Schools and families who already own LEGO Technic pieces want a robot kit that does a whole job from the first day. This one is a ball-collecting robot. It drives over a dry indoor playing field, takes up a hollow ball that lies against the boards, lifts it and lets it go backwards over itself. Children from ten build it by hand, program it by cable from a computer, and take it apart for the next model.

An education brand sells it online in one carton. Returns come from dead electronics, broken latches and lost pieces, so a single piece or unit must be replaceable by post.

The maker has a toolroom, presses, moulding machines, turning and die casting, and board assembly. Suppliers wind springs, cut sheet, extrude, mould rubber and make motors.

| Need | Target or limit |
|---|---|
| Volume | 100,000 kits a year |
| Price | 250 € in the shop, 80 € to make and pack |
| Size, ready to take a ball | 400 long, 170 wide, 240 mm high at most |
| Mass with cells | 0.9 kg at most |
| Ball | 52 mm, 15 g |
| Release | backwards, ball's underside at least 350 mm up |
| Speed on a level floor | at least 0.3 m/s |
| Distance reading | steps of 1 mm at most |
| Wall behind the robot | felt at 1.5 N or less |
| Building joints | parted by hand, 40 N at most |
| Existing pieces | 8 mm hole pitch, 4.8 mm pins and cross axles |
| Supply | AA cells, changed without tools |
| Stop | one press halts all drives, whatever the program does |
| Faults | a jammed drive or reversed cell does no damage |

---

**What one ball asks**

The ball weighs 0.15 N. Lifting it is easy; height and length are the hard limits. The robot must reach the floor in front, let go at 350 mm, and stay within 400 mm. It needs two drives to steer and one to lift.

**Where the arm turns**

The arm's tip is 255 mm from its pivot. With the pivot 196 mm above the floor, the arm slopes down at 53° and reaches 168 mm forward. Upright, it holds the ball's centre 229 mm above the pivot, so the underside is at 196 + 229 − 26 = 399 mm.

| Choice | Taken | Alternative, and why it loses |
|---|---|---|
| Pivot height | 196 mm | 100 mm: the same arm reaches 68 mm further forward, so the robot is 420 mm long, and it lets go at 303 mm |
| Holding the ball | open fork | gripper: a fourth motor, against the cost aim |
| Running gear | two driven wheels, two skids | four wheels: two of them scrub sideways in every turn |
| Cells | six, 9 V | four, 6 V: 114 rpm free is 0.33 m/s, below target once the cells fade by over a tenth |
| Arm drive | straight on the motor's hub | outside gears: more pieces for torque that isn't needed |

The controller leans 42° between the side frames. Its sides carry the tower for the arm. Its display faces up and back, toward the child.

**A fork that lets go by itself**

Two tines end in a cross axle just above the floor. The ball rests on this axle and against two claws. The claws' end holes stand 32 mm from the arm's line and the ball's centre 32.5 mm. Once the arm passes upright, 143° from the floor, the ball rolls off the claws backwards. Side guards leave 56 mm for the 52 mm ball.

The arm is estimated at 60 g, centred 140 mm out. Held level with the ball it needs 0.060 × 9.81 × 0.14 + 0.015 × 9.81 × 0.232 = 0.12 N m. The motor unit is rated at 0.17 N m and stalls at 0.5 N m.

At stall each of the two rails carries 250 N mm. Through a pin hole a beam's section modulus is about 51 mm³, so the stress is 5 MPa, or 15 with a notch factor of 3, against about 40 for ABS.

**One motor unit, three times**

The same unit drives both wheels and the arm. That means one set of moulds and one spare to post. A 9 V can motor runs at 8,200 rpm free. Spur gears of 40:10, 27:9, 20:10 and 20:10 give 48:1, so the hub turns at 171 rpm free and 117 rpm at rated load.

- **Speed:** on 56 mm tyres, 117 rpm is 0.34 m/s. The tyres slip at 0.10 N m, where the hub turns at 171 × (1 − 0.10 / 0.5) = 137 rpm: 0.40 m/s at 9 V, and still 0.3 m/s at 7.2 V.
- **Grip:** at 0.9 kg and a friction of 0.8, the tyres slip at 0.9 × 9.81 × 0.8 × 0.028 / 2 = 0.10 N m a wheel. The motors can't be stalled by pushing a wall.
- **Last gear:** 0.5 N m at a 9 mm pitch radius is 56 N on a tooth. On a 4.4 mm face of module 0.9, with a form factor near 3, that is about 42 MPa at stall. Acetal bears about 65 MPa. The second gear's ten-tooth pinion is worse off: 33 N on 2.6 mm of module 0.75, with a factor near 4, is 68 MPa, against about 100 for moist glass-filled nylon. Repeated stalls are to be tested.
- **Distance:** a 12-slot wheel turns 15 times for each turn of the hub. Reading both edges gives 360 counts, or 0.49 mm of travel.

The gears turn on fixed 2 mm steel spindles, and the hub runs in plain seats of the shell. A dry room needs no seals. Each robot has 21 moulded gears; cutting 2.1 million a year from metal wouldn't fit the cost aim.

**Standing on skids**

The skids' lowest edges lie about 102 mm behind and 91 mm ahead of the wheel axis. Swinging the arm over moves its own centre by 208 mm, and the robot's by 60/800 × 208 = 16 mm. A skid at each end is there to stop it tipping; where the robot's centre lies between them must still be worked out. The rear one hangs 0.6 mm higher, so the wheels keep their load.

**Joints for small hands**

Beams are 7.6 × 7.8 mm with 4.85 mm holes. Pins of 4.89 mm have slit ends with 5.2 mm beads, which spring into 0.8 mm recesses. The beads stand only on the crowns of the tongues and have ramps both ways. A long pin should pull out at about 30 N.

Three pins join one beam to a column of holes in the controller. The outer two holes are 0.3 mm longer than wide, so moulding scatter doesn't block the third pin.

**Feeling a wall, and stopping**

A sprung plunger looks backwards. At the switching point its spring gives 0.75 N and the switch at most 0.35 N, together 1.1 N.

The dark key sets a latch in hardware that cuts all three drives and shorts their windings. Each motor has its own resettable fuse for a long stall. The supply has another, and a transistor that blocks it when its total polarity is reversed.

One cell in backwards gets past that transistor: 5 × 1.5 − 1.5 = 6 V still drives a current, and the other five charge the odd one until it may leak or burst. Before release the cell bay must be changed so that a reversed cell can't make contact, and tried with one in each of the six places. Ribs alone won't do: with no cell in, a leaf springs out by about 1.5 mm, and a cell's nub is only 1.2 mm high, so a flat end on the ribs would still touch the leaf. Plus leaves with less travel, and ribs that let only the nub reach them, have to be worked out together for the shortest and the longest cells.

**Pieces and how they are made**

| Pieces | Material | Process, and what it asks |
|---|---|---|
| Beams, bushes, skids, rims, shells, cases | ABS | injection moulding; 0.6° draft, core pins that meet half way |
| Pins, axles, four-pin blocks, plunger, first and output gears | acetal | injection moulding; springy or sliding |
| Second and third gears, slow idler | PA6-GF30 | injection moulding |
| Fast idler, encoder wheel | PA6 | injection moulding |
| Tyres | TPE | injection moulding, blown off the core |
| Window | PC | injection moulding in polished halves |
| Keys | silicone | pressed in a shut mould |
| Cell contacts | nickel-plated 301 spring strip | stamping |
| Display gasket | foam | die cutting |
| Plunger spring | 304 wire | coiling |
| Boards | FR4 | machine placement |

At this volume steel moulds pay for themselves, and beams of all lengths share one section. Can motors, spindles, screws, sockets, display, speaker, cells and leads are bought.

**Leads**

Four flat six-core leads run from the controller to three motors and the sensor. Their spare length loops round the tower. None crosses the arm's pivot, so none flexes as the arm swings.

**Building and service**

Motor units, controller and sensor arrive closed with screws. The child pins the tail to a spine, adds the drive motors and front skid, then the side frames. The controller gets its struts, drops in with them and takes four stop pins. Tower, arm motor, arm, wheels and leads follow.

To change cells, three leads are unplugged and the four stop pins pulled. The controller lifts off with struts and arm, and its lid opens by a press tab.

**Against the brief**

| Target | Verdict |
|---|---|
| Volume | moulding and stamping suit 100,000; cavities and machine hours to be worked out |
| Cost | not costed, which must be done before release; one motor unit, moulded gears and no gripper serve it |
| Size | met: about 352 × 152 × 208 mm |
| Mass | not shown: 0.8 kg is an estimate; the pieces' weights must be summed |
| Ball | torque met, 0.12 of 0.17 N m; taking it up to be tested |
| Release | height met, 399 mm; where the ball lands to be tested |
| Speed | met: 0.40 m/s at 9 V, 0.3 m/s at 7.2 V |
| Distance | met: 0.49 mm |
| Wall | met: 1.1 N |
| Joints | to be tested; about 30 N expected of a long pin, axles not worked out |
| Existing pieces | pitch met; grip to be tested on moulded pieces |
| Supply | no tools, if the stop pins pass the joint test |
| Stop | wheels met by the latch; arm not met, as it then sinks |
| Faults | not met yet: one reversed cell can be charged by the others; jammed drive to be tested |
| Other needs | units unplug and pieces part, so each can be posted; USB socket drawn; carton not designed yet |

These weak spots stay open:

- The ball must climb the fork's axle, which takes about 0.8 of its weight, plus friction still to be worked out. The boards give that push; a loose ball may roll ahead.
- Let go slowly, the ball may land on the controller. The arm speed that throws it clear must be found.
- There is no brake, so a stopped arm sinks, at a speed not yet known. It needs a brake, unless the buyer, still to be asked, allows the sinking.
- The encoder has no absolute zero. The arm is zeroed on the floor, and only software stops it at 205°; it would hit the gear case at 210°. A hard stop must be added before that.
- Changing cells means lifting off half the robot.
- Axles are 0.05 mm larger than their holes, so these faces must hold 0.02 mm. The parts are drawn at the sizes wanted; the moulds are cut with steel to spare there, and corrected after the first shots until they give them.

The model doesn't have the changes still needed: its cell bay still lets a reversed cell make contact, and its arm has no brake or hard stop.

design.py (build123d, millimetres) builds the pieces and their assembly, and ends with product, the parts list, where each made piece names the folder of its shop programs. Its other words: bodies: what moves as one, the first standing still; joins: how the copies of a body hold; joints: a tree, each at 0 in the pose drawn; flexible: thin and springy; stops: copies that meet at the end of a range; couples: gears, screws, belts and cables; followers: pushed along until they touch; rolls: how it runs on the floor; springs: their two ends; cables: drawn only; order: each copy with the way it comes from, and how far; show: about six seconds of the product at work; along: threaded on before the wire is fixed; yearly: how many are made in a year; spec: the ratings, loads, sizes and flows of such a product; drives: what moves each axis; tools: tool points with their payload. Part 1 of 3:

FILE: design.py
from collections import defaultdict
from contextlib import contextmanager
from functools import cache
from math import acos, asin, atan, atan2, cos, degrees, dist, pi, radians, sin, tan

from build123d import *


# Building system: every hole, pin and axle has the LEGO Technic sizes
PITCH = 8
BEAM_T = 7.8
BEAM_W = 7.6  # 7.4 leaves too thin a rim round the recess
HOLE_D, RECESS_D, RECESS_DEPTH = 4.85, 6.2, 0.8
POCKET_L, POCKET_W, POCKET_DEPTH = 2.2, 5.3, 2.9
CROSS_D, CROSS_RIB = 4.7, 1.8
GRIP = 0.05  # axles and spigots are this much larger than their holes; the kit's moulds are corrected until these faces hold 0.02
PIN_D, PIN_BORE, COLLAR_D, COLLAR_L = 4.89, 3.2, 6.0, 1.7
BEAD_D, MID_BEAD_D, BEAD_W, SLIT_W, SLIT_L, MID_SLIT_L = 5.2, 5.0, 2.6, 1.1, 5, 10
BUSH_D, BUSH_WAIST_D, BUSH_FLANGE = 7.4, 6.6, 1.2
BEND = degrees(atan2(4, 3))  # bent beams follow the 3-4-5 triangle
END_PLAY = (PITCH - BEAM_T) / 2
HALF_BUSH_L, JOINER_L = PITCH / 2 - 2 * END_PLAY, 2 * PITCH - 2 * END_PLAY
BEAD_RAMP, BEAD_LAND, LEAD_IN, AXLE_PIN_SHORT = 0.3, 0.15, 0.6, 0.5
STOP_FLOOR, BRIDGE_WEB = 1, (4.4, 3.6)
DRAFT, BOSS_DRAFT = 0.6, 1
SHUT_OFF = 3  # the lean of an edge along which the halves of a mould shut on each other
CORNER_R, SMALL_CORNER_R = 0.75, 0.6  # inside corners of mouldings, half of the wall
GATE_ROOM, COLLAR_FLATS = 0.6, 5  # a gate's vestige stands 0.5 at most, so it lies under a relief or on a flat
ROW_SLIPS = (0.3, 0, 0.3)  # where one beam takes three pins of a housing, the outer holes are this much longer than wide
TOOTH_SECTIONS = [(1, 6.8, 4.4), (9.75, 6.4, 3.8), (19.5, 1.8, 1.4)]  # along, width, thickness
TOOTH_SLOT = ((7, 16), 1.2, 0.8)  # from and to, width, floor from the middle
SKID_D, SKID_H, SKID_WALL, STUD_D, STUD_H, STUD_BORE = 15.8, 9.6, 1.3, 4.8, 1.7, 2.4

TYRE_D, TYRE_W, TYRE_WALL, TREAD_DEPTH, TREAD_BLOCKS = 56, 26, 2.8, 1.2, 18
TYRE_STRETCH, TYRE_SHOULDER_R, TYRE_FLARE, TREAD_GROOVE_W, TREAD_RIB_W = 0.8, 5, 3, 3, 4
RIM_D, RIM_W, RIM_WALL, RIDGE_D, RIDGE_W, RIM_HOLE_R, RIM_SEAT_L = 30.4, 20, 1.5, 33, 12, 9.6, 6
SPOKES, SPOKE_T, SPOKE_SUNK, SPOKE_ROOT_R = 6, 1, 2, 1.1
TRACK = 116

# Servomotor: origin on the hub, X toward the socket, Y up, Z along the hub
SHELL_WALL = 1.4
NOSE_R, NOSE_H, CASE_H, BODY_H, DRUM_H = 11.8, 3.9, 7.8, 12, 19.8
HUB_D, HUB_ROOM_R, JOURNAL_D, SPIGOT_W, SPIGOT_H = 23.8, 12.3, 9.6, 7.4, 9
DRUM, DRUM_R, CHEEK_R = (64, 16), 17.6, 10.2
CASE_FRONT, CASE_KNEE, BODY_BOTTOM, BODY_REAR, BODY_TOP = 8, 44, -4.2, 84, 17
TOP_LUG = [(PITCH * k, 2 * PITCH) for k in (1, 2, 3)]
LOW_LUG = [(PITCH * k, -PITCH) for k in (7, 8, 9)]
TAIL_HOLE_X, TAIL_END, TAIL_BOTTOM = 11 * PITCH, 94.5, 4.1
SADDLE_FROM, SADDLE_BORE_R, SADDLE_TOP, SADDLE_REAR = 136, 15.5, 32.2, 83.6
SADDLE_PEAK, SADDLE_GAP = 138, 0.4  # degrees; the saddle's front edge leans from the shells' seam to both sides
GROOVES, GROOVE_STEP, GROOVE_W, GROOVE_DEPTH = 9, 7.5, 1.1, 0.6
HOOD_W, HOOD_BOTTOM, HOOD_TOP, HOOD_END, HOOD_EDGE_R = 17, 12.3, 27.2, 96.5, 0.6
CASE_SCREWS, CHEEK_SCREW, EAR_SCREW = [(13, 9), (13, -9)], (44.6, 17), (80.7, 29.3)
EAR_T, SHELL_EDGE_R, DRUM_EDGE_R, LUG_R = 2.6, 0.8, 1.5, 3.4
GUSSET_SLOT_AT, GUSSET_SLOT, GUSSET_ANGLE = (2.8, 14.2), (4, 1.1, 2), 42  # length, width, depth
HUB_WINDOW_R, HUB_WINDOW, HUB_NOTCH_R, HUB_NOTCH_DEPTH, HUB_NOTCH_ANGLE = 3.65, (2.2, 1.1), 7, 0.4, 17
# Inside of the servomotor
CAN_D, CAN_FLATS, CAN_FACE, CAN_L, CAN_BOSS_D, MOTOR_OHMS = 24, 18.3, -5.4, 23, 6, 4.5
PLATE_T, SLEEVE_WALL, SLEEVE_TOP, CAN_RING_D, CAN_SEAT = 1.2, 1.3, 4, (10, 13), 2.9
SCREW_BOSS_D, PILOT_MOUTH, BOARD_RIB, GEAR_RECESS_D, HUB_CORE_D, HUB_CORE_R = 3.7, (2.5, 1.2), (1.2, 1.5), 14.2, 4, 8.4
SHORT_SPINDLE, CASE_SPINDLE, CHEEK_SPINDLE, SPINDLE_GRIP = 12, 14, 18, 0.03  # ISO 2338; a blind hole at one end, and another or the can at the other, keep each in
ENCODER_PIN_L, ENCODER_PIN_HEAD, ENCODER_BOSS_END, SPINDLE_SLIP, SPINDLE_LEAD = 8, (3.7, 1.3), -10, 0.06, 0.3  # ISO 8746
CHEEK_SPINDLE_END, DRUM_SPINDLE_END = -11, -17.5
SPINDLE_D, GEAR_BORE, GEAR_HUB_D, SPINDLE_BOSS_D = 2, 2.15, 3.7, 4.4
SPIGOT_ROOT_CHAMFER, SNAP_W, SNAP_SLIT, SNAP_BARB, SNAP_AT, SNAP_LAND = 0.2, 1.6, 1, 0.35, 7.8, 0.2
PRESSURE_ANGLE, BACKLASH, IDLER_RELIEF_D = 25, 0.16, 8.2
# (module, teeth) of the train 10:30:40, 9:27, 10:20, 10:13:20, which is 48:1, and of the encoder's wheel
PINION, FAST_IDLER, FIRST_WHEEL, ENCODER_WHEEL = (0.4, 10), (0.4, 30), (0.4, 40), (0.4, 32)
FIRST_PINION, SECOND_WHEEL = (0.6, 9), (0.6, 27)
SECOND_PINION, THIRD_WHEEL = (0.75, 10), (0.75, 20)
THIRD_PINION, SLOW_IDLER, OUTPUT_WHEEL = (0.9, 10), (0.9, 13), (0.9, 20)
MID_FACE, SIDE_FACE, FAST_FACE, ENCODER_FACE = (-2.2, 2.2), (2.5, 5.1), (-9, -7), (-14.2, -12.8)
GEAR_PLAY, ENCODER_SLOTS, ENCODER_SLOT, ENCODER_SLOT_R, ENCODER_ANGLE = 0.2, 12, (1.6, 1.05), 4.2, 43
ENCODER_BOARD_X, SMALL_BOARD_T, FORK_Y, FORK_SIZE = 78.2, 1.0, 18.6, (5.8, 3.4, 6.6)
ENCODER_BOARD = [(-2.5, -10.3), (13, -10.3), (13, -17.2), (20.6, -17.2), (20.6, -10.3), (25.4, -10.3), (25.4, 10.3), (-2.5, 10.3)]
MOTOR_SOCKET_Y, TAG_Y, MOTOR_PAD_YS, MOTOR_PAD_Z = 19, 3, (6.5, 10), 8.3
BACKING_YS, BACKING_T, BACKING_NOSE = (14, 23), 1.2, (1.7, 6.4)  # ribs behind the socket; their noses stand between its legs

# Six-way modular socket and plug (RJ12 with the latch set to one side)
SOCKET_W, SOCKET_H, UPRIGHT_SOCKET_L, PORT_SOCKET_L = 13.2, 13, 17, 14
PLUG_W, PLUG_H, PLUG_IN, PLUG_OUT, PLUG_RISE, LATCH_W = 9.65, 6.6, 11, 4, 1.5, 3.2
USB_W, USB_H, USB_L, USB_LEG_BACK, USB_LEG_HOLE_D = 12, 11, 16.3, 10.3, 2.3  # USB type B
STRAND_D, STRAND_PITCH = 2.3, 2.1

# Controller: origin in the middle of its face, X toward the motor ports, Z out of the face
BRICK_L, BRICK_W, BRICK_H = 111.2, 71.8, 39.7
COVER_L, COVER_WALL, COVER_R, COVER_SKIRT, COVER_TONGUE, TONGUE_L = 95.2, 1.8, 7.5, -16, -23.8, 40.4
SIDE_HOLES = [(2 * PITCH, -(k + 0.5) * PITCH, slip) for k, slip in enumerate(ROW_SLIPS)] + [(k * PITCH, -PITCH / 2, 0) for k in (3, 4)]  # each way from the middle
SIDE_BLOCK_Y = 28.95
WINDOW_X, WINDOW_L, WINDOW_W, WINDOW_FLANGE, WINDOW_SUNK, WINDOW_BEVEL = 21.4, 30, 44, 1.5, 0.6, 1.8
KEY_X, KEY_W, BACK_KEY_X, BACK_KEY_L, ARROW_Y, ARROW_R, KEY_GAP, KEY_PROUD = -15.5, 11.5, -27.2, 6, 13.6, 8, 0.25, 1
VENTS, VENT_PITCH, VENT_W, VENT_END = 4, 5, 1.1, (-29.5, -15.5)
CHANNEL_W, CHANNEL_DEPTH, SHOULDER_R, COVER_END_R = 1.2, 0.4, 0.8, 0.7
CAP_W, CAP_TOP, CAP_WALL, PORT_PITCH, PORT_GAP, PORT_SUNK, PORT_MARGIN = 69.6, -0.9, 1.5, 15, 0.15, 0.4, 0.9
FLOOR_TOP, FLOOR_BOTTOM, BODY_WALL = -21.9, -23.4, 1.8
LUG_SPAN, LUG_FRONT, LUG_WALL, LUG_CORNER_R = (4, 28), 4.1, 1.2, 1.2
LUG_X, LID_W, LID_WALL, LID_ENDS, LID_BAND_L, DOOR = 6 * PITCH, 70, 1.5, (-51.7, 47), 35, (13.6, 8)
# Inside of the controller
MAIN_BOARD_TOP, MAIN_BOARD_T, MAIN_BOARD_L, MAIN_BOARD_W, MAIN_WAIST = -18.2, 1.6, 107, 66.4, (45, 55)
KEY_BOARD_TOP, KEY_BOARD_T, KEY_BOARD_ENDS, KEY_BOARD_W = -7.2, 1.2, (-37, 38.6), 54.8
KEY_BOARD_SCREWS = [(x, side * y) for x, y in ((-32, 22.5), (-1, 22.5), (28, 25.5)) for side in (-1, 1)]
BRICK_SCREWS = [(x, y) for x in (-37.8, 37.8) for y in (-31.3, 31.3)]
LCD_SIZE, WINDOW_FLANGE_T, GASKET_OPENING, GASKET_W, GASKET_T, GASKET_CORNER_R = (34, 46.5, 3.2), 1.2, (27, 40.6), 3, 1.5, 1
SWITCH_H = 1.6  # Omron B3U-1000P, which closes after 0.15
KEY_WEB, KEY_SKIRT, KEY_STEM_D, KEY_LIFT = 0.4, (0.85, 1.4), 5, 0.25
RESET_AT, RESET_NOTCH = (LUG_X, -3 * PITCH), (2.8, 5)  # over a pin hole of the lug
CONTACT_POST, CONTACT_CHEEK = (4, 1.5, 2.2), (1.2, 0.8, 3)  # width, reach, height
SPEAKER_D, SPEAKER_H, SPEAKER_BACK, SPEAKER_AT = 16, 3.5, (14, 1.5), (10, -14)
CELL_D, CELL_L, CELL_PITCH, CELL_Z, BAY_X = 14.3, 50.3, 14.6, -30.75, -2  # AA cells
BAY_L, BAY_WALL, BAY_GAP, FINGER_NOTCH = 88, 1.3, 0.3, (24, 13)
CATCH_W, CATCH_SLIT, CATCH_BARB, CATCH_TIP, LID_LUG_W, LID_PLAY = 18, 2.5, 0.8, FLOOR_TOP + 1.4, 3, 0.1
HOOK_X, HOOK_Y, HOOK_L, HOOK_T, HOOK_NOSE, HOOK_TOP = 32.6, 30.5, 7, 2, 2, FLOOR_TOP + 1.8
LID_RIM, RELIEF_L, RELIEF_DEPTH, SHUT_OFF_L = 1.2, 2, 0.5, 3
LID_SWING, LID_SLIDE = 2, 2.2  # degrees about the hooks, then mm along the bay
STRIP_T, STRIP_R, LEAF_W, LEAF_L, LEAF_OPEN, FOLD_Y, TOE_L, TOE_ANGLE = 0.2, 0.8, 8, 7.2, 3.5, 5.6, 1, 50
SPINE_W, SPINE_END, SPINE_BARB, SPINE_BARB_L, CROSS_BAR = 4.4, -7, 0.3, 1.6, (-4.2, -1.2)
BAY_W = CELL_L + 2 * (2 * (STRIP_R + STRIP_T) + LEAF_L * sin(radians(LEAF_OPEN)))
CONTACT_Y = BAY_W / 2 - STRIP_T
CELL_XS = [BAY_X + CELL_PITCH * (k - 2.5) for k in range(6)]
GAP_XS = [x + CELL_PITCH / 2 for x in CELL_XS[:-1]]
CONTACTS = [(GAP_XS[k], 1) for k in (0, 2, 4)] + [(GAP_XS[k], -1) for k in (1, 3, 0, 4)]
SCREW_SEAT_D = 4.6
TAIL_W, TAIL_L, TAIL_HOLE_D, BOARD_HOLE_D, KEY_BOARD_HOLE_D = 1.6, MAIN_BOARD_TOP + 1 - CELL_Z, 1.7, 2.4, 1.8
KEY_LINK, MAIN_LINK = (24, 10), (-8, 12)
TAILS = [(GAP_XS[k], -CONTACT_Y - STRIP_T / 2) for k in (0, 4)]  # minus, plus

# Touch sensor: origin in the middle hole of its lug, X toward the socket, Y up
SENSOR_W, SENSOR_BOTTOM, SENSOR_TOP, SENSOR_R, SENSOR_WALL, SENSOR_RIDGE = 22.4, 4.4, 27.4, 3.5, 1.5, 0.14
SENSOR_FRONT, SENSOR_SEAM, SENSOR_REAR, SENSOR_COVER_ENDS, SENSOR_SPLIT = -31, -17, 12, (-27, 4), 15.4
SENSOR_MID = (SENSOR_BOTTOM + SENSOR_TOP) / 2
PLUNGER_D, PLUNGER_TIP, SENSOR_RECESS = 7.4, -36.5, (15, 16, 0.5)
# Inside of the sensor
GUIDE_END, PLUNGER_TRAVEL, SENSOR_POST_D, SENSOR_POST_Z = -20, 3, 3.5, 7
SENSOR_SWITCH, BUTTON_D, BUTTON_TRAVEL, BUTTON_PRESSED = (4.2, 3.2, 1.8), 2, 1.2, 0.9  # the switch closes after 0.5
CUP_D, CUP_BORE, CUP_LEAD, STEM_D, GUIDE_PLAY = 7.8, 6.2, 0.4, 3.6, 0.2
SENSOR_BOARD_X = SENSOR_REAR - SENSOR_WALL - UPRIGHT_SOCKET_L - SMALL_BOARD_T
CUP_DEPTH, CUP_RIM = SENSOR_SWITCH[2] + BUTTON_TRAVEL - BUTTON_PRESSED, SENSOR_BOARD_X - PLUNGER_TRAVEL
SENSOR_POST_XS, FLANGE_D, FLANGE_T = (-20.2, SENSOR_BOARD_X - SENSOR_POST_D / 2 - 0.2), 9.6, 1.2
SENSOR_BOARD = (SENSOR_W - 2 * SENSOR_WALL - 0.2, SENSOR_TOP - SENSOR_BOTTOM - 2 * SENSOR_WALL - 0.2)  # the walls centre it within 0.1
SPRING_D, SPRING_WIRE, SPRING_FREE = 9.3, 0.55, 13  # 0.3 N at rest, 0.75 N where the switch closes
SPRING_FITTED = SENSOR_BOARD_X - GUIDE_END - FLANGE_T

# Tapping screws: (thread, head diameter, head height); pilots are 0.78 of the thread
SMALL_SCREW, LARGE_SCREW, PILOT = (1.6, 3.0, 1.33), (2.2, 4.2, 1.83), 0.78
SUNK_HEAD_D, SUNK_SCREW_L, SMALL_PITCH = 3.2, 6, 0.72

CHASSIS_TILT, ARM_SLOPE, SENSOR_DIP, ARM_LIFT = 5, 53, 2.5, 205  # the ball rolls off from 143; the arm would meet the gear case at 210
REAR_SKID_LIFT, SKID_SHIFT = 0.6, 0.5
BALL_D, BALL_SEAT_ANGLE = 52, 152

FOOT = (Align.CENTER, Align.CENTER, Align.MIN)
ALONG_X = Rot(0, 90, 0)
ALONG_Y = Rot(-90, 0, 0)
DOWN = Axis((0, 0, 0), (0, 0, -1))


def polar(centre, radius, angle):
    return centre[0] + radius * cos(radians(angle)), centre[1] + radius * sin(radians(angle))


def bearing(a, b):
    return degrees(atan2(b[1] - a[1], b[0] - a[0]))


def centres(a, b):
    """Centre distance of two gears."""
    return a[0] * (a[1] + b[1]) / 2


# Spindle places of the servomotor
SLOW_IDLER_AT = (centres(OUTPUT_WHEEL, SLOW_IDLER), 0)
THIRD_AT = (SLOW_IDLER_AT[0] + centres(SLOW_IDLER, THIRD_PINION), 0)
SECOND_AT = (THIRD_AT[0] + centres(THIRD_WHEEL, SECOND_PINION), 0)
FIRST_AT = polar(SECOND_AT, centres(SECOND_WHEEL, FIRST_PINION), degrees(asin((BODY_BOTTOM + CHEEK_R) / centres(SECOND_WHEEL, FIRST_PINION))))
_a, _b, _c = centres(FIRST_WHEEL, FAST_IDLER), centres(FAST_IDLER, PINION), dist(FIRST_AT, DRUM)
FAST_IDLER_AT = polar(FIRST_AT, _a, bearing(FIRST_AT, DRUM) - degrees(acos((_a**2 + _c**2 - _b**2) / (2 * _a * _c))))
ENCODER_AT = polar(DRUM, centres(PINION, ENCODER_WHEEL), ENCODER_ANGLE)


# ---------------------------------------------------------------- shared features
def drafted(sketch, start, end, angle=DRAFT):
    """The sketch extruded along Z from start to end, narrowing as it goes."""
    solids = []
    for face in sketch.faces():
        prism = Solid.extrude(face, (0, 0, abs(end - start)))
        walls = [f for f in prism.faces() if f.bounding_box().size.Z > 0.01]
        prism = prism.draft(walls, Plane.XY, angle)
        solids.append(Pos(0, 0, start) * (prism if end > start else prism.mirror(Plane.XY)))
    return Part(solids)


def post(diameter, start, end, angle=DRAFT):
    """A round post or hole along Z that has its diameter at start, and widens toward end."""
    length = abs(end - start)
    return Solid.make_cone(diameter / 2, diameter / 2 + length * tan(radians(angle)), length, Plane((0, 0, start), z_dir=(0, 0, end - start)))


def lead_in(diameter, mouth, way):
    """The chamfer of a spindle's hole, which runs that way along Z from its mouth."""
    return post(diameter - 0.2, mouth + way * (SPINDLE_LEAD + 0.1), mouth, 45)


def block(x, y, z):
    """A box from its three ranges."""
    return Solid.make_box(abs(x[1] - x[0]), abs(y[1] - y[0]), abs(z[1] - z[0]), Plane((min(x), min(y), min(z))))


def panel(x, y, radius=0):
    """A rectangle from its two ranges."""
    with BuildSketch() as sketch:
        with Locations((sum(x) / 2, sum(y) / 2)):
            Rectangle(abs(x[1] - x[0]), abs(y[1] - y[0]))
        if radius:
            fillet(sketch.vertices(), radius)
    return sketch.sketch


def both(size):
    return -size / 2, size / 2


def softened(solid, radius, axis=Axis.Z):
    """The solid with the edges of its last face along the axis rounded."""
    solid = solid.solid()
    return solid.fillet(radius, solid.faces().sort_by(axis)[-1].edges())


def cross(diameter, rib):
    with BuildSketch() as sketch:
        Rectangle(2 * diameter, rib)
        Rectangle(rib, 2 * diameter)
        Circle(diameter / 2, mode=Mode.INTERSECT)
    return sketch.sketch


@cache
def cross_core(length):
    """Half of a cross hole: tight at z = 0, opening toward z = length."""
    opening = 2 * length * tan(radians(DRAFT))
    return drafted(cross(CROSS_D + opening, CROSS_RIB + opening), length, 0)


def cross_hole(length):
    return cross_core(length / 2) + cross_core(length / 2).mirror(Plane.XY)


def pin_seat(diameter, start, end, slip):
    """The length of a hole that grips a pin; with slip, it is oblong along X."""
    if not slip:
        return post(diameter, start, end)
    with BuildSketch() as plan:
        SlotCenterToCenter(slip, diameter)
    return drafted(plan.sketch, start, end, -DRAFT).solid()


@cache
def pin_core(slip=0):
    """Half of a pin hole, from the beam's middle through its recess."""
    floor = BEAM_T / 2 - RECESS_DEPTH
    return pin_seat(HOLE_D, 0, floor, slip) + post(RECESS_D - 0.04, floor, BEAM_T / 2 + 0.2, 1.5)


@cache
def pin_hole():
    return pin_core() + pin_core().mirror(Plane.XY)


@cache
def wall_pin_hole(slip=0):
    """A pin hole that is cored from its upper side only; the pin's bead catches behind the wall."""
    floor = BEAM_T / 2 - RECESS_DEPTH
    return pin_seat(HOLE_D - 0.04, -floor - 0.4, floor, slip) + post(RECESS_D - 0.04, floor, BEAM_T / 2 + 0.2, 1.5)


@cache
def pocket():
    """The waisted pocket between two holes, in a beam's upper face."""
    with BuildSketch() as waist:
        Rectangle(POCKET_L, POCKET_W)
        with GridLocations(PITCH, 0, 2, 1):
            Circle(BEAM_W / 2, mode=Mode.SUBTRACT)
    return drafted(waist.sketch, BEAM_T / 2, BEAM_T / 2 - POCKET_DEPTH)


# ---------------------------------------------------------------- beams, pins and connectors
def beam(legs, cross_ends=(), slotted=None):
    """legs: (heading, length in pitches); cross_ends: 0 and -1 for cross holes at the ends; slotted: the leg that has a slot for its holes."""
    corners, holes, pockets = [(0, 0)], [Pos(0, 0)], []
    for k, (heading, length) in enumerate(legs):
        leg = Pos(corners[-1]) * Rot(0, 0, heading)
        corners.append(polar(corners[-1], length * PITCH, heading))
        if k == slotted:
            slot = leg * Pos(length * PITCH / 2, 0), (length - 2) * PITCH
            holes.append(leg * Pos(length * PITCH, 0))
            pockets += [leg * Pos(at * PITCH, 0) for at in (0.5, length - 0.5)]
        else:
            holes += [leg * Pos((n + 1) * PITCH, 0) for n in range(length)]
            pockets += [leg * Pos((n + 0.5) * PITCH, 0) for n in range(length)]
    crosses = [holes[end] for end in cross_ends]
    with BuildSketch() as outline:
        for a, b in zip(corners, corners[1:]):
            SlotCenterPoint((Vector(a) + Vector(b)) / 2, b, BEAM_W)
    with BuildPart() as part:
        add(drafted(outline.sketch, 0, BEAM_T / 2))
        with Locations(*[h for h in holes if not any(h is c for c in crosses)]):
            add(pin_core(), mode=Mode.SUBTRACT)
        for place in crosses:
            add(place * cross_core(BEAM_T / 2), mode=Mode.SUBTRACT)
        with Locations(*pockets):
            add(pocket(), mode=Mode.SUBTRACT)
        if slotted:
            for width, depth in ((HOLE_D + 0.1, BEAM_T / 2), (RECESS_D, RECESS_DEPTH)):
                with BuildSketch() as opening:
                    with Locations(slot[0]):
                        SlotCenterToCenter(slot[1], width)
                add(drafted(opening.sketch, BEAM_T / 2, BEAM_T / 2 - depth), mode=Mode.SUBTRACT)
        mirror(about=Plane.XY)
    return part.part


def make_beam(holes):
    return beam([(0, holes - 1)])


def make_bent_beam(first, second):
    return beam([(0, first - 1), (BEND, second - 1)], (0, -1))


def make_claw():
    return beam([(0, 6), (45, 2 * 2**0.5), (90, 2)], (0, -1), slotted=1)


def make_angle_beam_3x5():
    return beam([(0, 2), (90, 4)])


def make_angle_beam_4x2():
    return beam([(0, 3), (90, 1)], (0,))


def make_link_beam():
    return beam([(0, 1)], (0,))


def make_spacer_ring():
    with BuildPart() as part:
        add(post(BEAM_W - 0.08, BEAM_T / 2, 0))
        add(pin_core(), mode=Mode.SUBTRACT)
        mirror(about=Plane.XY)
    return part.part


def pin_bore(modules):
    """The core of a pin's shank along X."""
    tip = modules * PITCH - END_PLAY
    return ALONG_X * post(PIN_BORE - 2 * tip * tan(radians(DRAFT)), 0, tip)


def tip_slit(modules):
    """The slit in a shank's tip; on a long shank it lies across the middle slot."""
    tip, half = modules * PITCH - END_PLAY, SLIT_W / 2
    root, mouth = tip - SLIT_L + half, half + SLIT_L * tan(radians(DRAFT))
    with BuildSketch() as plan:
        Polygon((root, -half), (tip, -mouth), (tip, mouth), (root, half), align=None)
        with Locations((root, 0)):
            Circle(half)
    return Rot(90 * (modules - 1), 0, 0) * Solid.extrude(Pos(0, 0, -BEAD_D / 2) * plan.sketch.face(), (0, 0, BEAD_D))


@cache
def shank(modules, root=0.0):
    """A pin's shank along X: half a collar, the friction length, and a slit tip whose bead springs into the far recess.

    The beads stand only on the crowns of the tongues, and have a flat ramp each way, since the kit is taken apart by hand: about 30 N pull a long shank."""
    r, tip, latch = PIN_D / 2, modules * PITCH - END_PLAY, END_PLAY + RECESS_DEPTH
    points = [(root, 0), (root, COLLAR_D / 2), (COLLAR_L / 2, COLLAR_D / 2), (COLLAR_L / 2, r)]
    if modules == 2:
        points += [(PITCH - latch, r), (PITCH - 0.6, MID_BEAD_D / 2), (PITCH + 0.6, MID_BEAD_D / 2), (PITCH + latch, r)]
    crest = tip - RECESS_DEPTH + BEAD_RAMP
    points += [(crest - BEAD_RAMP, r), (crest, BEAD_D / 2), (crest + BEAD_LAND, BEAD_D / 2), (tip, r - END_PLAY), (tip, 0)]
    with BuildPart() as beside_crowns:
        with BuildSketch(Plane.YZ.offset(PITCH)):
            Circle(COLLAR_D / 2)
            Circle(r, mode=Mode.SUBTRACT)
            Rectangle(PITCH, BEAD_W, mode=Mode.SUBTRACT)
        extrude(amount=2 * RECESS_DEPTH, both=True)
    with BuildPart() as part:
        with BuildSketch():
            Polygon(*points[::-1], align=None)
        revolve(axis=Axis.X)
        for k in range(modules):
            add(Pos(k * PITCH, 0) * Rot(90 * k, 0, 0) * beside_crowns.part, mode=Mode.SUBTRACT)
        add([pin_bore(modules), tip_slit(modules)], mode=Mode.SUBTRACT)
        if modules == 2:
            with BuildSketch():
                with Locations((PITCH, 0)):
                    SlotOverall(MID_SLIT_L, SLIT_W)
            extrude(amount=BEAD_D, both=True, mode=Mode.SUBTRACT)
    return part.part


def collar_flats():
    """Two flats on a collar, which keep the gate's vestige off the recess"""
    return [block(both(COLLAR_L), (side * COLLAR_FLATS / 2, side * COLLAR_D), both(COLLAR_D)) for side in (1, -1)]


def make_pin(modules=2):
    """The collar is at the origin, with one module toward -X."""
    with BuildPart() as part:
        add(shank(modules - 1))
        add(shank(1), rotation=(0, 0, 180))
        add(collar_flats(), mode=Mode.SUBTRACT)
    return part.part


def axle_bar(start, end):
    with BuildPart() as part:
        extrude(Plane.YZ.offset(start) * cross(CROSS_D + GRIP, CROSS_RIB + GRIP), amount=end - start)
        with BuildSketch():
            with Locations(((start + end) / 2, CROSS_D / 4 + 0.05)):
                Rectangle(end - start, CROSS_D / 2 + 0.1)
            chamfer(vertices().group_by(Axis.Y)[-1], LEAD_IN)
        revolve(axis=Axis.X, mode=Mode.INTERSECT)
    return part.part


def make_axle(modules):
    return axle_bar(*both(modules * PITCH - 2 * END_PLAY))


def make_axle_pin(modules=1):
    with BuildPart() as part:
        add(shank(1, -COLLAR_L / 2 + RECESS_DEPTH))
        add(collar_flats(), mode=Mode.SUBTRACT)
        add(axle_bar(END_PLAY - modules * PITCH + AXLE_PIN_SHORT, 0) & block((-modules * PITCH, -0.7), both(PITCH), both(PITCH)))
        extrude(Plane.YZ.offset(-0.7) * cross(CROSS_D + GRIP, CROSS_RIB + GRIP), amount=0.68)
    return part.part


@cache
def spool(length):
    """A bush's outside along X: a waist between two flanges."""
    end, flange, waist = length / 2, BUSH_D / 2, BUSH_WAIST_D / 2
    with BuildPart() as part:
        with BuildSketch():
            Polygon((end, 0), (end, flange), (end - BUSH_FLANGE, flange), (end - BUSH_FLANGE - 0.3, waist), (BUSH_FLANGE + 0.3 - end, waist),
                    (BUSH_FLANGE - end, flange), (-end, flange), (-end, 0), align=None)
        revolve(axis=Axis.X)
    return part.part


def make_bush(length=BEAM_T):
    with BuildPart() as part:
        add(spool(length))
        add(ALONG_X * cross_hole(length), mode=Mode.SUBTRACT)
        if length == BEAM_T:  # one flange is scalloped, to stand between four studs
            with BuildSketch(Plane.YZ.offset(length / 2)):
                with PolarLocations((BUSH_WAIST_D + STUD_D) / 2 + 0.05, 4, 45):
                    Circle(STUD_D / 2)
            extrude(amount=-length / 2, mode=Mode.SUBTRACT)
    return part.part


def make_half_bush():
    return make_bush(HALF_BUSH_L)


def stop_pin_socket():
    """A blind cross hole that is tight from half its depth on."""
    opening = (PITCH - END_PLAY - STOP_FLOOR) * tan(radians(DRAFT))
    return ALONG_X * drafted(cross(CROSS_D + opening, CROSS_RIB + opening), END_PLAY - PITCH, -STOP_FLOOR)


def make_stop_pin():
    """Two modules of pin toward +X, and a bush with a blind cross hole toward -X."""
    with BuildPart() as part:
        add(shank(2, -END_PLAY))
        add(Pos(-PITCH / 2, 0, 0) * spool(BEAM_T))
        add(stop_pin_socket(), mode=Mode.SUBTRACT)
    return part.part


def make_axle_joiner():
    with BuildPart() as part:
        with GridLocations(JOINER_L / 2, 0, 2, 1):
            add(spool(JOINER_L / 2))
        add(ALONG_X * cross_hole(JOINER_L), mode=Mode.SUBTRACT)
    return part.part


def make_cross_block(holes):
    """Pin holes along Z, then one cross hole along Y."""
    last = holes * PITCH
    with BuildSketch() as plan:
        Circle(BEAM_W / 2)
        add(panel((0, last + BEAM_W), both(BEAM_W)))
    with BuildPart() as part:
        add(drafted(plan.sketch, 0, BEAM_T / 2))
        with BuildSketch(Plane.XZ):
            add(panel((-PITCH, last), both(BEAM_T + 0.02)))
            with Locations((last - 0.1, 0)):
                Circle(BEAM_T / 2)
        extrude(amount=PITCH, both=True, mode=Mode.INTERSECT)
        with Locations(*[(k * PITCH, 0) for k in range(holes)]):
            add(pin_core(), mode=Mode.SUBTRACT)
        for k in range(holes - 1):
            add(Pos((k + 0.5) * PITCH, 0) * pocket(), mode=Mode.SUBTRACT)
        mirror(about=Plane.XY)
        add(Pos(last, 0) * ALONG_Y * cross_hole(BEAM_T), mode=Mode.SUBTRACT)
    return part.part


def make_axle_bridge():
    """A pin hole along Z between two bushes along Y."""
    with BuildPart() as part:
        add(drafted(panel(both(BEAM_W), both(BEAM_W), 1), 0, BEAM_T / 2))
        add(drafted(panel(both(2 * PITCH), both(BRIDGE_WEB[0])), 0, BRIDGE_WEB[1] / 2))
        add(pin_core(), mode=Mode.SUBTRACT)
        mirror(about=Plane.XY)
        with GridLocations(2 * PITCH, 0, 2, 1):
            add(Rot(0, 0, 90) * spool(BEAM_T))
            add(ALONG_Y * cross_hole(BEAM_T), mode=Mode.SUBTRACT)
    return part.part


def four_pin_places():
    return [Pos(x, side * PITCH / 2) * Rot(0, 0, side * 90) for x in (-PITCH, PITCH) for side in (1, -1)]


def make_four_pin_block():
    """End holes along Z, a middle hole and four pins along Y."""
    with BuildPart() as part:
        add(drafted(panel(both(2 * PITCH + BEAM_W), both(BEAM_T), 1.2), 0, BEAM_W / 2))
        with BuildSketch(Plane.XZ):
            SlotCenterToCenter(2 * PITCH + 0.2, BEAM_W + 0.4)
        extrude(amount=PITCH, both=True, mode=Mode.INTERSECT)
        mirror(about=Plane.XY)
        with Locations(*four_pin_places()):
            add(shank(1, -0.4))
        with GridLocations(2 * PITCH, 0, 2, 1):
            add(pin_hole(), mode=Mode.SUBTRACT)
        add(ALONG_Y * pin_hole(), mode=Mode.SUBTRACT)
    return part.part


def tooth_slot():
    along, width, floor = TOOTH_SLOT
    return ALONG_Y * drafted(panel(along, both(width), 0.5), -BEAM_W / 2, -floor)


def make_tooth():
    with BuildPart() as part:
        for x, width, thickness in TOOTH_SECTIONS:
            with BuildSketch(Plane.YZ.offset(x)):
                Ellipse(width / 2, thickness / 2)
        loft()
        for face in (BEAM_T / 2, -BEAM_T / 2):
            add(post(BEAM_W - 0.08, face, 0))
        add([cross_hole(BEAM_T), tooth_slot()], mode=Mode.SUBTRACT)
    return part.part


def skid_room():
    with BuildPart() as room:
        add(post(SKID_D - 2 * SKID_WALL - 0.2, SKID_H - SKID_WALL, 0))
        with GridLocations(PITCH, PITCH, 2, 2):  # notches for the studs of a brick below
            add(post(STUD_D, STUD_H, 0))
    return room.part


def make_skid():
    """A round 2 x 2 brick."""
    with BuildPart() as part:
        add(post(SKID_D - 0.2, SKID_H, 0))
        with GridLocations(PITCH, PITCH, 2, 2):
            add(post(STUD_D - 0.04, SKID_H + STUD_H, SKID_H))
            add(post(STUD_BORE, SKID_H, SKID_H + STUD_H), mode=Mode.SUBTRACT)
        add(post(SKID_D - 0.3, SKID_H + STUD_H, 0, 0.8), mode=Mode.INTERSECT)
        add(skid_room(), mode=Mode.SUBTRACT)
        add(post(BUSH_WAIST_D, 0.2, SKID_H - SKID_WALL))
        add(Pos(0, 0, SKID_H / 2) * cross_hole(SKID_H), mode=Mode.SUBTRACT)
    return part.part


# ---------------------------------------------------------------- wheel
def make_rim():
    r, end = RIM_D / 2, RIM_W / 2
    with BuildSketch() as ring:
        Circle(r - RIM_WALL + 0.1)
        Circle(BEAM_W / 2 - 0.1, mode=Mode.SUBTRACT)
    with BuildSketch() as pockets:
        add(ring.sketch)
        with PolarLocations(0, SPOKES):
            add(panel((0, r), both(SPOKE_T)), mode=Mode.SUBTRACT)
        fillet(pockets.vertices(), SPOKE_ROOT_R)
    with BuildPart() as part:
        with BuildSketch(Plane.XZ):
            Polygon((0, 0), (RIDGE_D / 2, 0), (RIDGE_D / 2 - 0.1, RIDGE_W / 2 - 0.4), (r, RIDGE_W / 2), (r - 0.05, end - 0.4), (r - 0.45, end),
                    (RIM_HOLE_R, end), (RIM_HOLE_R, end - END_PLAY), (0, end - END_PLAY), align=None)
        revolve(axis=Axis.Z)
        add(drafted(ring.sketch, end, end - SPOKE_SUNK, BOSS_DRAFT), mode=Mode.SUBTRACT)
        for between_spokes in drafted(pockets.sketch, end, RIM_WALL / 2, BOSS_DRAFT).solids():
            add(softened(between_spokes, CORNER_R, DOWN), mode=Mode.SUBTRACT)
        with PolarLocations(RIM_HOLE_R, SPOKES, 180 / SPOKES):
            add(post(HOLE_D, 0, RIM_WALL), mode=Mode.SUBTRACT)
        extrude(cross(CROSS_D, CROSS_RIB), amount=RIM_SEAT_L / 2, mode=Mode.SUBTRACT)  # the seat that grips has no draft
        add(Pos(0, 0, RIM_SEAT_L / 2) * cross_core(end - RIM_SEAT_L / 2), mode=Mode.SUBTRACT)
        mirror(about=Plane.XY)
    return part.part


def tyre_room():
    with BuildPart() as part:
        with BuildSketch(Plane.XZ):
            add(panel((RIM_D / 2 + TYRE_WALL, TYRE_D / 2 - TYRE_WALL), both(TYRE_W - 2 * TYRE_WALL), 3))
            add(panel((0, TYRE_D / 2 - 2 * TYRE_WALL), both(RIDGE_W)))
            add(panel((0, (RIM_D - TYRE_STRETCH) / 2), both(RIM_W)))
        revolve(axis=Axis.Z)
    return part.part


def make_tyre():
    bead, crown, side = (RIM_D - TYRE_STRETCH) / 2, TYRE_D / 2, TYRE_W / 2
    with BuildPart() as part:
        with BuildSketch(Plane.XZ) as section:
            Polygon((0, -RIM_W / 2), (bead, -RIM_W / 2), (bead + TYRE_FLARE, -side), (crown, -side), (crown, side), (bead + TYRE_FLARE, side),
                    (bead, RIM_W / 2), (0, RIM_W / 2), align=None)
            fillet(section.vertices().group_by(Axis.X)[-1], TYRE_SHOULDER_R)
        revolve(axis=Axis.Z)
        add(tyre_room(), mode=Mode.SUBTRACT)
        for way, start in ((1, 0), (-1, 180 / TREAD_BLOCKS)):
            with PolarLocations(0, TREAD_BLOCKS, start):
                add(block((crown - TREAD_DEPTH, crown + 1), both(TREAD_GROOVE_W), (way * TREAD_RIB_W / 2, way * side)), mode=Mode.SUBTRACT)
    return part.part


# ---------------------------------------------------------------- servomotor
def nose_plan(wall=0.0):
    with BuildSketch() as plan:
        Circle(NOSE_R - wall)
        add(panel((0, 2 * PITCH), both(2 * (NOSE_R - wall))))
    return plan.sketch


def case_plan(wall=0.0):
    """The slim gear case, scooped out round the hub."""
    edge = NOSE_R - wall
    knee = CASE_KNEE - wall * tan(radians(22.5))
    with BuildSketch() as plan:
        Polygon((CASE_FRONT + 2 * wall, -edge), (knee, -edge), (knee + 10, 10 - edge), (knee + 10, edge), (CASE_FRONT + 2 * wall, edge), align=None)
        Circle(HUB_ROOM_R + wall, mode=Mode.SUBTRACT)
    return plan.sketch


def body_plan(wall=0.0):
    """The cheek over the first gears and the drum's root, back to the tail."""
    big, small = DRUM_R + 0.2 - wall, CHEEK_R - wall
    normal = bearing(FIRST_AT, DRUM) + 90 + degrees(asin((big - small) / dist(FIRST_AT, DRUM)))
    start, behind = polar(FIRST_AT, small, -90), polar(DRUM, big, degrees(asin((BODY_TOP + 1 - DRUM[1]) / big)))
    with BuildSketch() as plan:
        with BuildLine():
            Polyline(start, (BODY_REAR - wall, start[1]), (BODY_REAR - wall, behind[1]), behind)
            ThreePointArc(behind, polar(DRUM, big, 90), polar(DRUM, big, normal))
            Line(polar(DRUM, big, normal), polar(FIRST_AT, small, normal))
            ThreePointArc(polar(FIRST_AT, small, normal), polar(FIRST_AT, small, 180), start)
        make_face()
    return plan.sketch


def low_lug_plan():
    front, bottom = LOW_LUG[0][0] - BEAM_W / 2, -PITCH - BEAM_W / 2
    with BuildSketch() as plan:
        Polygon((front, BODY_BOTTOM + 1), (front, bottom), (LOW_LUG[-1][0] + 3, bottom), (BODY_REAR - 0.4, BODY_BOTTOM + 1), align=None)
        fillet(plan.vertices().group_by(Axis.Y)[0], 3)
    return plan.sketch


@cache
def shell_room():
    """All that is hollow in a shell: the gear chambers, the drum, the window for the saddle, and the tail."""
    with BuildSketch() as window:
        far = polar(DRUM, 2 * DRUM_R, SADDLE_PEAK + SADDLE_GAP)
        Polygon(DRUM, (BODY_REAR + 2, BODY_TOP), (BODY_REAR + 2, far[1]), far, align=None)
    with BuildPart() as room:
        for plan, height in ((nose_plan, NOSE_H), (case_plan, CASE_H), (body_plan, BODY_H)):
            add(softened(drafted(plan(SHELL_WALL), 0, height - SHELL_WALL), CORNER_R))
        add(softened(Pos(DRUM) * post(2 * (DRUM_R - SHELL_WALL - 0.1), DRUM_H - SHELL_WALL, BODY_H - 3 * SHELL_WALL, BOSS_DRAFT), CORNER_R))
        add(softened(Pos(SLOW_IDLER_AT) * post(IDLER_RELIEF_D, MID_FACE[1] + GEAR_PLAY + GATE_ROOM, 0), 0.4))  # the idler's gate runs in this relief
        add(drafted(window.sketch, 0, BODY_H, SHUT_OFF))
        add(drafted(panel((BODY_REAR - 3, HOOD_END + 1), (HOOD_BOTTOM - 0.6, BODY_TOP + 3)), 0, HOOD_W / 2 + 0.2, SHUT_OFF))
        add(drafted(panel((BODY_REAR + 0.2, TAIL_END - 1.3), (TAIL_BOTTOM + BEAM_T - RECESS_DEPTH - 0.1, BODY_TOP - 1.2)), 0, BODY_H - 1.1))
        add(drafted(panel((BODY_REAR + 0.2, TAIL_END - 1.3), (TAIL_BOTTOM + 1.4, TAIL_BOTTOM + 5.5)), 0, PITCH / 2))
    return room.part


def low_lug_pockets():
    """Pockets in the lower lug's outer face, between its holes and behind them."""
    x, y = LOW_LUG[-1]
    with BuildSketch() as corner:
        Polygon((x + 4.3, y - 0.6), (x + 8.4, y + 3), (x + 3.6, y + 3), align=None)
        fillet(corner.vertices(), 0.5)
    outer = PITCH + BEAM_T / 2
    return [Pos(at + PITCH / 2, y, PITCH) * pocket() for at, _ in LOW_LUG[:-1]] + [drafted(corner.sketch, outer, outer - 6)]


def under_low_lug():
    """The open space between the lower lug and the seam, with the inner halves of the lug's holes."""
    with BuildPart() as room:
        add(drafted(low_lug_plan() - body_plan(SHELL_WALL / 4), PITCH - BEAM_T / 2, 0, -SHUT_OFF))
        with Locations(*[(x, y, PITCH) for x, y in LOW_LUG]):
            add(pin_core().mirror(Plane.XY))
    return room.part


def tail_hole():
    """The upright pin hole in the tail."""
    return Pos(TAIL_HOLE_X, TAIL_BOTTOM + BEAM_T / 2, PITCH) * Rot(90, 0, 0) * wall_pin_hole()


SHELL_SCREWS = [*((at, CASE_H) for at in CASE_SCREWS), (CHEEK_SCREW, BODY_H)]


def shell_screw_holes(gear_side):
    """Pilots on the gear side; counterbored clearance holes on the other."""
    thread, head_d, _ = SMALL_SCREW
    bore, mouth, depth = (PILOT * thread, *PILOT_MOUTH) if gear_side else (thread + 0.2, head_d + 0.2, SHELL_WALL)
    return [Pos(at) * (post(bore, 0, face) + post(mouth, face - depth, face)) for at, face in SHELL_SCREWS]


def shell(gear_side):
    """A half shell above z = 0. Inside features are"""
    thread, head_d, _ = SMALL_SCREW
    seat = SIDE_FACE[1] + GEAR_PLAY
    with BuildSketch() as nose:
        add(nose_plan())
        top, rear = 2 * PITCH + BEAM_W / 2, TOP_LUG[-1][0] + BEAM_W / 2
        Polygon((0, NOSE_R - 2), (rear, NOSE_R - 2), (rear, top), (PITCH - 1.7, top), (-3.6, NOSE_R - 1), align=None)
        fillet(nose.vertices().group_by(Axis.Y)[-1], LUG_R)
    with BuildSketch() as tail:
        add(panel((BODY_REAR - 2, TAIL_END), (TAIL_BOTTOM, BODY_TOP - 0.1)))
        fillet(tail.vertices().group_by(Axis.Y)[-1].sort_by(Axis.X)[-1], 2.5)
    with BuildPart() as part:
        add(drafted(nose.sketch, 0, NOSE_H))
        add(softened(drafted(case_plan(), 0, CASE_H), SHELL_EDGE_R))
        add(softened(drafted(body_plan(), 0, BODY_H), SHELL_EDGE_R))
        add(drafted(tail.sketch, 0, BODY_H - END_PLAY))
        add(drafted(low_lug_plan(), PITCH - BEAM_T / 2, PITCH + BEAM_T / 2))
        add(softened(Pos(DRUM) * post(2 * DRUM_R - 0.3, DRUM_H, BODY_H - SHELL_WALL, BOSS_DRAFT), DRUM_EDGE_R))
        add(drafted(panel((DRUM[0] + 4, SADDLE_REAR - 0.5), (BODY_TOP + 3, SADDLE_TOP - 0.4), 2.2), BODY_H, BODY_H + EAR_T))
        add(shell_room(), mode=Mode.SUBTRACT)

        add(post(JOURNAL_D + 0.2, 0, NOSE_H), mode=Mode.SUBTRACT)  # plain bearing of the hub
        add([Pos(at) * pin_core(slip) for at, slip in zip(TOP_LUG, ROW_SLIPS)], mode=Mode.SUBTRACT)
        with Locations(*[(x + PITCH / 2, y) for x, y in TOP_LUG[:-1]]):
            add(pocket(), mode=Mode.SUBTRACT)
        length, width, depth = GUSSET_SLOT
        add(Pos(GUSSET_SLOT_AT) * Rot(0, 0, GUSSET_ANGLE) * drafted(panel(both(length), both(width), 0.5), NOSE_H, NOSE_H - depth), mode=Mode.SUBTRACT)
        with Locations(*[(x, y, PITCH) for x, y in LOW_LUG]):
            add(pin_hole(), mode=Mode.SUBTRACT)
        add([*low_lug_pockets(), tail_hole()], mode=Mode.SUBTRACT)

        # spindle bosses: (place, diameter, face, root, bottom of the hole)
        case_roof, body_roof, drum_roof = CASE_H - SHELL_WALL, BODY_H - SHELL_WALL, DRUM_H - SHELL_WALL
        in_case, under_fast = (case_roof, CASE_SPINDLE / 2), GEAR_PLAY - FAST_FACE[0]
        bosses = [(SLOW_IDLER_AT, GEAR_HUB_D, MID_FACE[1] + GEAR_PLAY, *in_case), (THIRD_AT, SPINDLE_BOSS_D, seat, *in_case), (SECOND_AT, GEAR_HUB_D, seat, *in_case)]
        if gear_side:
            bosses += [(FIRST_AT, SPINDLE_BOSS_D, under_fast, body_roof, -CHEEK_SPINDLE_END), (FAST_IDLER_AT, SPINDLE_BOSS_D, under_fast, drum_roof, -DRUM_SPINDLE_END)]
        else:
            bosses += [(FIRST_AT, SPINDLE_BOSS_D, seat, body_roof, CHEEK_SPINDLE_END + CHEEK_SPINDLE)]
        bore = SPINDLE_D - SPINDLE_GRIP
        for at, diameter, face, root, bottom in bosses:
            with Locations(at):
                add(post(diameter, face, root + 0.1, BOSS_DRAFT))
                add([Solid.make_cylinder(bore / 2, bottom - face, Plane.XY.offset(face)), lead_in(bore, face, 1)], mode=Mode.SUBTRACT)
        if not gear_side:  # a ring bears on the back of the can
            with Locations(DRUM):
                add(post(CAN_RING_D[1], CAN_FACE + CAN_L, drum_roof + 0.1))
                add(post(CAN_RING_D[0], drum_roof, CAN_FACE + CAN_L), mode=Mode.SUBTRACT)
        for x in (ENCODER_BOARD_X - 0.1 - BOARD_RIB[0], ENCODER_BOARD_X + SMALL_BOARD_T + 0.1):  # the encoder board's slot
            add(drafted(panel((x, x + BOARD_RIB[0]), (BODY_BOTTOM + 1, 3)), body_roof + 0.1, body_roof - BOARD_RIB[1]))

        for at, face in SHELL_SCREWS:
            add(Pos(at) * post(SCREW_BOSS_D, 0, face - 1, degrees(atan2(0.5, face))))
        add(shell_screw_holes(gear_side), mode=Mode.SUBTRACT)
        with Locations(EAR_SCREW):
            add(post(thread + 0.2, BODY_H, BODY_H + EAR_T), mode=Mode.SUBTRACT)
            add(post(head_d + 0.2, BODY_H + EAR_T - SHELL_WALL, BODY_H + EAR_T), mode=Mode.SUBTRACT)
    return part.part


def make_motor_shell():
    return shell(False)


def make_gear_shell():
    with BuildPart() as part:
        mirror(shell(True), about=Plane.XY)
    return part.part


def can_plan(more=0.0):
    with BuildSketch() as plan:
        Circle(CAN_D / 2 + more)
        Rectangle(CAN_FLATS + 2 * more, 2 * CAN_D, mode=Mode.INTERSECT)
    return plan.sketch

def hood_tunnel():
    """The room for the socket, open below and behind."""
    plan = panel(both(SOCKET_W + 0.6), (HOOD_BOTTOM - 3, MOTOR_SOCKET_Y + SOCKET_H / 2 + 0.3), SMALL_CORNER_R)
    return ALONG_X * drafted(plan, HOOD_END + 1, ENCODER_BOARD_X + SMALL_BOARD_T)


def before_saddle(way):
    """Where a shell's wall meets the saddle's front edge, on that side of the seam."""
    plan = panel((SADDLE_BORE_R - 0.8, DRUM_R + 1), (0, 3))
    return Pos(DRUM) * Rot(0, 0, SADDLE_PEAK) * drafted(plan, 0, way * BODY_H, -SHUT_OFF)


def backing_reliefs():
    """Beside the nose of each backing rib, a way for the socket's legs."""
    reach, width = BACKING_NOSE
    plan = panel((ENCODER_BOARD_X - reach, ENCODER_BOARD_X + 0.5), both(2 * BACKING_T))
    return [Pos(0, y) * drafted(plan, -width / 2, CAN_FACE - PLATE_T / 2, -SHUT_OFF) for y in BACKING_YS]


def make_saddle():
    """The ribbed back of the drum with the socket's hood.

    Its plate and sleeve carry the can motor; two ribs take a plug's push on the encoder board, and the hood's walls its pull"""
    mid, end = CAN_FACE - PLATE_T / 2, BODY_H
    with BuildSketch() as back:
        with Locations(DRUM):
            Circle(DRUM_R)
            with PolarLocations(DRUM_R, GROOVES, SADDLE_FROM - GROOVE_STEP * GROOVES, GROOVE_STEP * GROOVES):
                Rectangle(2 * GROOVE_DEPTH, GROOVE_W, mode=Mode.SUBTRACT)
        add(panel((DRUM[0] + 6, SADDLE_REAR), (DRUM[1], SADDLE_TOP), 2.6) - panel((DRUM[0], DRUM[0] + 7), (0, 2 * SADDLE_TOP)))
        with Locations(DRUM):
            Circle(SADDLE_BORE_R, mode=Mode.SUBTRACT)
        add(panel((DRUM[0], SADDLE_REAR - 1.7), (0, HOOD_TOP - 0.6), CORNER_R), mode=Mode.SUBTRACT)
        Polygon((DRUM[0] + 1, BODY_TOP + 2), (HOOD_END, BODY_TOP + 2), (HOOD_END, 50), polar(DRUM, 40, SADDLE_PEAK + 2), polar(DRUM, 5, SADDLE_PEAK + 2), align=None, mode=Mode.INTERSECT)
    with BuildSketch() as plate:
        with Locations(DRUM):
            add(can_plan(SLEEVE_WALL + 0.2))
        Polygon(DRUM, *[polar(DRUM, SADDLE_BORE_R + 0.8, a) for a in range(50, SADDLE_FROM - 1, 12)], align=None)
    hood = panel((ENCODER_BOARD_X + SMALL_BOARD_T + 0.05, HOOD_END), (HOOD_BOTTOM, HOOD_TOP))
    with BuildPart() as part:
        for way in (1, -1):
            add(drafted(back.sketch, mid, way * end))
            add(softened(drafted(hood, mid, way * HOOD_W / 2), HOOD_EDGE_R, Axis((0, 0, 0), (0, 0, way))))
        add([before_saddle(1), before_saddle(-1)], mode=Mode.SUBTRACT)
        extrude(Pos(0, 0, mid - PLATE_T / 2) * plate.sketch, amount=PLATE_T)
        for y in BACKING_YS:
            add(drafted(panel((DRUM[0] + CAN_FLATS / 2 + 0.6, ENCODER_BOARD_X - 0.05), (y - BACKING_T / 2, y + BACKING_T / 2)), mid, BACKING_NOSE[1] / 2))
        add(backing_reliefs(), mode=Mode.SUBTRACT)
        with Locations(DRUM):
            add(drafted(can_plan(SLEEVE_WALL + 0.15), CAN_FACE, SLEEVE_TOP, BOSS_DRAFT))
            add(drafted(can_plan(0.2), SLEEVE_TOP, CAN_FACE + CAN_SEAT, BOSS_DRAFT), mode=Mode.SUBTRACT)
            seat = Solid.extrude(Pos(0, 0, CAN_FACE) * can_plan(-GRIP / 2).face(), (0, 0, CAN_SEAT))  # the seat that grips has no draft
            add(softened(seat, SMALL_CORNER_R, DOWN), mode=Mode.SUBTRACT)
            Cylinder(CAN_BOSS_D / 2 + 0.1, 2 * end, mode=Mode.SUBTRACT)
        slip, tight, under = SPINDLE_D + SPINDLE_SLIP, SPINDLE_D - SPINDLE_GRIP, CAN_FACE - PLATE_T
        with Locations(FAST_IDLER_AT):
            add([Solid.make_cylinder(slip / 2, PLATE_T, Plane.XY.offset(under)), lead_in(slip, under, 1)], mode=Mode.SUBTRACT)
        with Locations(ENCODER_AT):  # the encoder wheel's pin stops on the floor of its hole
            add(post(SPINDLE_BOSS_D, ENCODER_BOSS_END, under + 0.1, BOSS_DRAFT))
            add([Solid.make_cylinder(tight / 2, ENCODER_PIN_L, Plane.XY.offset(ENCODER_FACE[0] - GEAR_PLAY)), lead_in(tight, ENCODER_BOSS_END, 1)], mode=Mode.SUBTRACT)
        add(hood_tunnel(), mode=Mode.SUBTRACT)
        for way in (1, -1):  # the corner beside the screw is cored
            add(Pos(EAR_SCREW[0] - 3.5, EAR_SCREW[1] - 0.3) * post(2.6, mid + 0.7 * way, way * end), mode=Mode.SUBTRACT)
        with Locations(EAR_SCREW):
            for bottom, way in ((3, 1), (mid + 0.6, -1)):
                add(post(PILOT * SMALL_SCREW[0] - 0.1, bottom, way * end), mode=Mode.SUBTRACT)
    return part.part


def gear_plan(module, teeth):
    """Involute teeth with round roots, one of them on +X."""
    pitch = module * teeth / 2
    base, tip, root = pitch * cos(radians(PRESSURE_ANGLE)), pitch + module, pitch - 1.25 * module

    def half(radius):
        involute = [tan(a) - a for a in (radians(PRESSURE_ANGLE), acos(min(base / radius, 1)))]
        return degrees((pi - BACKLASH) / (2 * teeth) + involute[0] - involute[1])

    foot = min(max(base, root + 0.25 * module), root + 0.45 * module)  # where the round of the root meets the flank
    radii = [max(base, foot), pitch, tip]
    with BuildSketch() as plan:
        with BuildLine():
            for k in range(teeth):
                at = k * 360 / teeth
                for side in (-1, 1):
                    flank = [polar((0, 0), r, at + side * half(r)) for r in radii]
                    ThreePointArc(*flank)
                    if foot < base:
                        Line(polar((0, 0), foot, at + side * half(foot)), flank[0])
                Line(polar((0, 0), tip, at - half(tip)), polar((0, 0), tip, at + half(tip)))
                ThreePointArc(polar((0, 0), foot, at + half(foot)), polar((0, 0), root, at + 180 / teeth), polar((0, 0), foot, at + 360 / teeth - half(foot)))
        make_face()
    return plan.sketch


def toothed(size, face, draft=0):
    if draft:
        return drafted(gear_plan(*size), *face, draft)
    return Solid.extrude(Pos(0, 0, min(face)) * gear_plan(*size).face(), (0, 0, max(face) - min(face)))


def spur_gear(wheels, hub=None):
    """Wheels on one straight bore, with a sleeve that sets the end play"""
    with BuildPart() as part:
        for wheel in wheels:
            add(toothed(*wheel))
        if hub:
            add(post(GEAR_HUB_D, *hub))
        Cylinder(GEAR_BORE / 2, 2 * DRUM_H, mode=Mode.SUBTRACT)
    return part.part


def make_fast_idler():
    return spur_gear([(FAST_IDLER, FAST_FACE)], (CAN_FACE - PLATE_T - GEAR_PLAY, FAST_FACE[1]))


def make_first_gear():
    return spur_gear([(FIRST_WHEEL, FAST_FACE), (FIRST_PINION, (FAST_FACE[1], MID_FACE[0]), DRAFT)], (SIDE_FACE[1], MID_FACE[0] - 1))


def make_second_gear():
    return spur_gear([(SECOND_WHEEL, (-SIDE_FACE[1], -SIDE_FACE[0])), (SECOND_PINION, (-SIDE_FACE[0], SIDE_FACE[1]))])


def make_third_gear():
    return spur_gear([(THIRD_WHEEL, SIDE_FACE), (THIRD_PINION, (MID_FACE[0], SIDE_FACE[0]))], (-SIDE_FACE[1], MID_FACE[0]))


def make_slow_idler():
    return spur_gear([(SLOW_IDLER, MID_FACE)])


def make_encoder_wheel():
    with BuildPart() as part:
        add(spur_gear([(ENCODER_WHEEL, ENCODER_FACE)], (ENCODER_BOSS_END - GEAR_PLAY, ENCODER_FACE[1])))
        with BuildSketch(Plane.XY.offset(ENCODER_FACE[0])):
            with PolarLocations(ENCODER_SLOT_R, ENCODER_SLOTS):
                Rectangle(*ENCODER_SLOT)
        extrude(amount=ENCODER_FACE[1] - ENCODER_FACE[0], mode=Mode.SUBTRACT)
    return part.part


def spigot(more, end=SPIGOT_H):
    """A square that drives a hub disc, with a chamfer at its root."""
    root = NOSE_H + GEAR_PLAY
    with BuildPart() as part:
        add(drafted(panel(both(SPIGOT_W + more), both(SPIGOT_W + more), 1.5), root, end))
        foot = both(SPIGOT_W + 2 * SPIGOT_ROOT_CHAMFER)
        add(drafted(panel(foot, foot, 1.5 + SPIGOT_ROOT_CHAMFER), root, root + 0.5, 30))
    return part.part
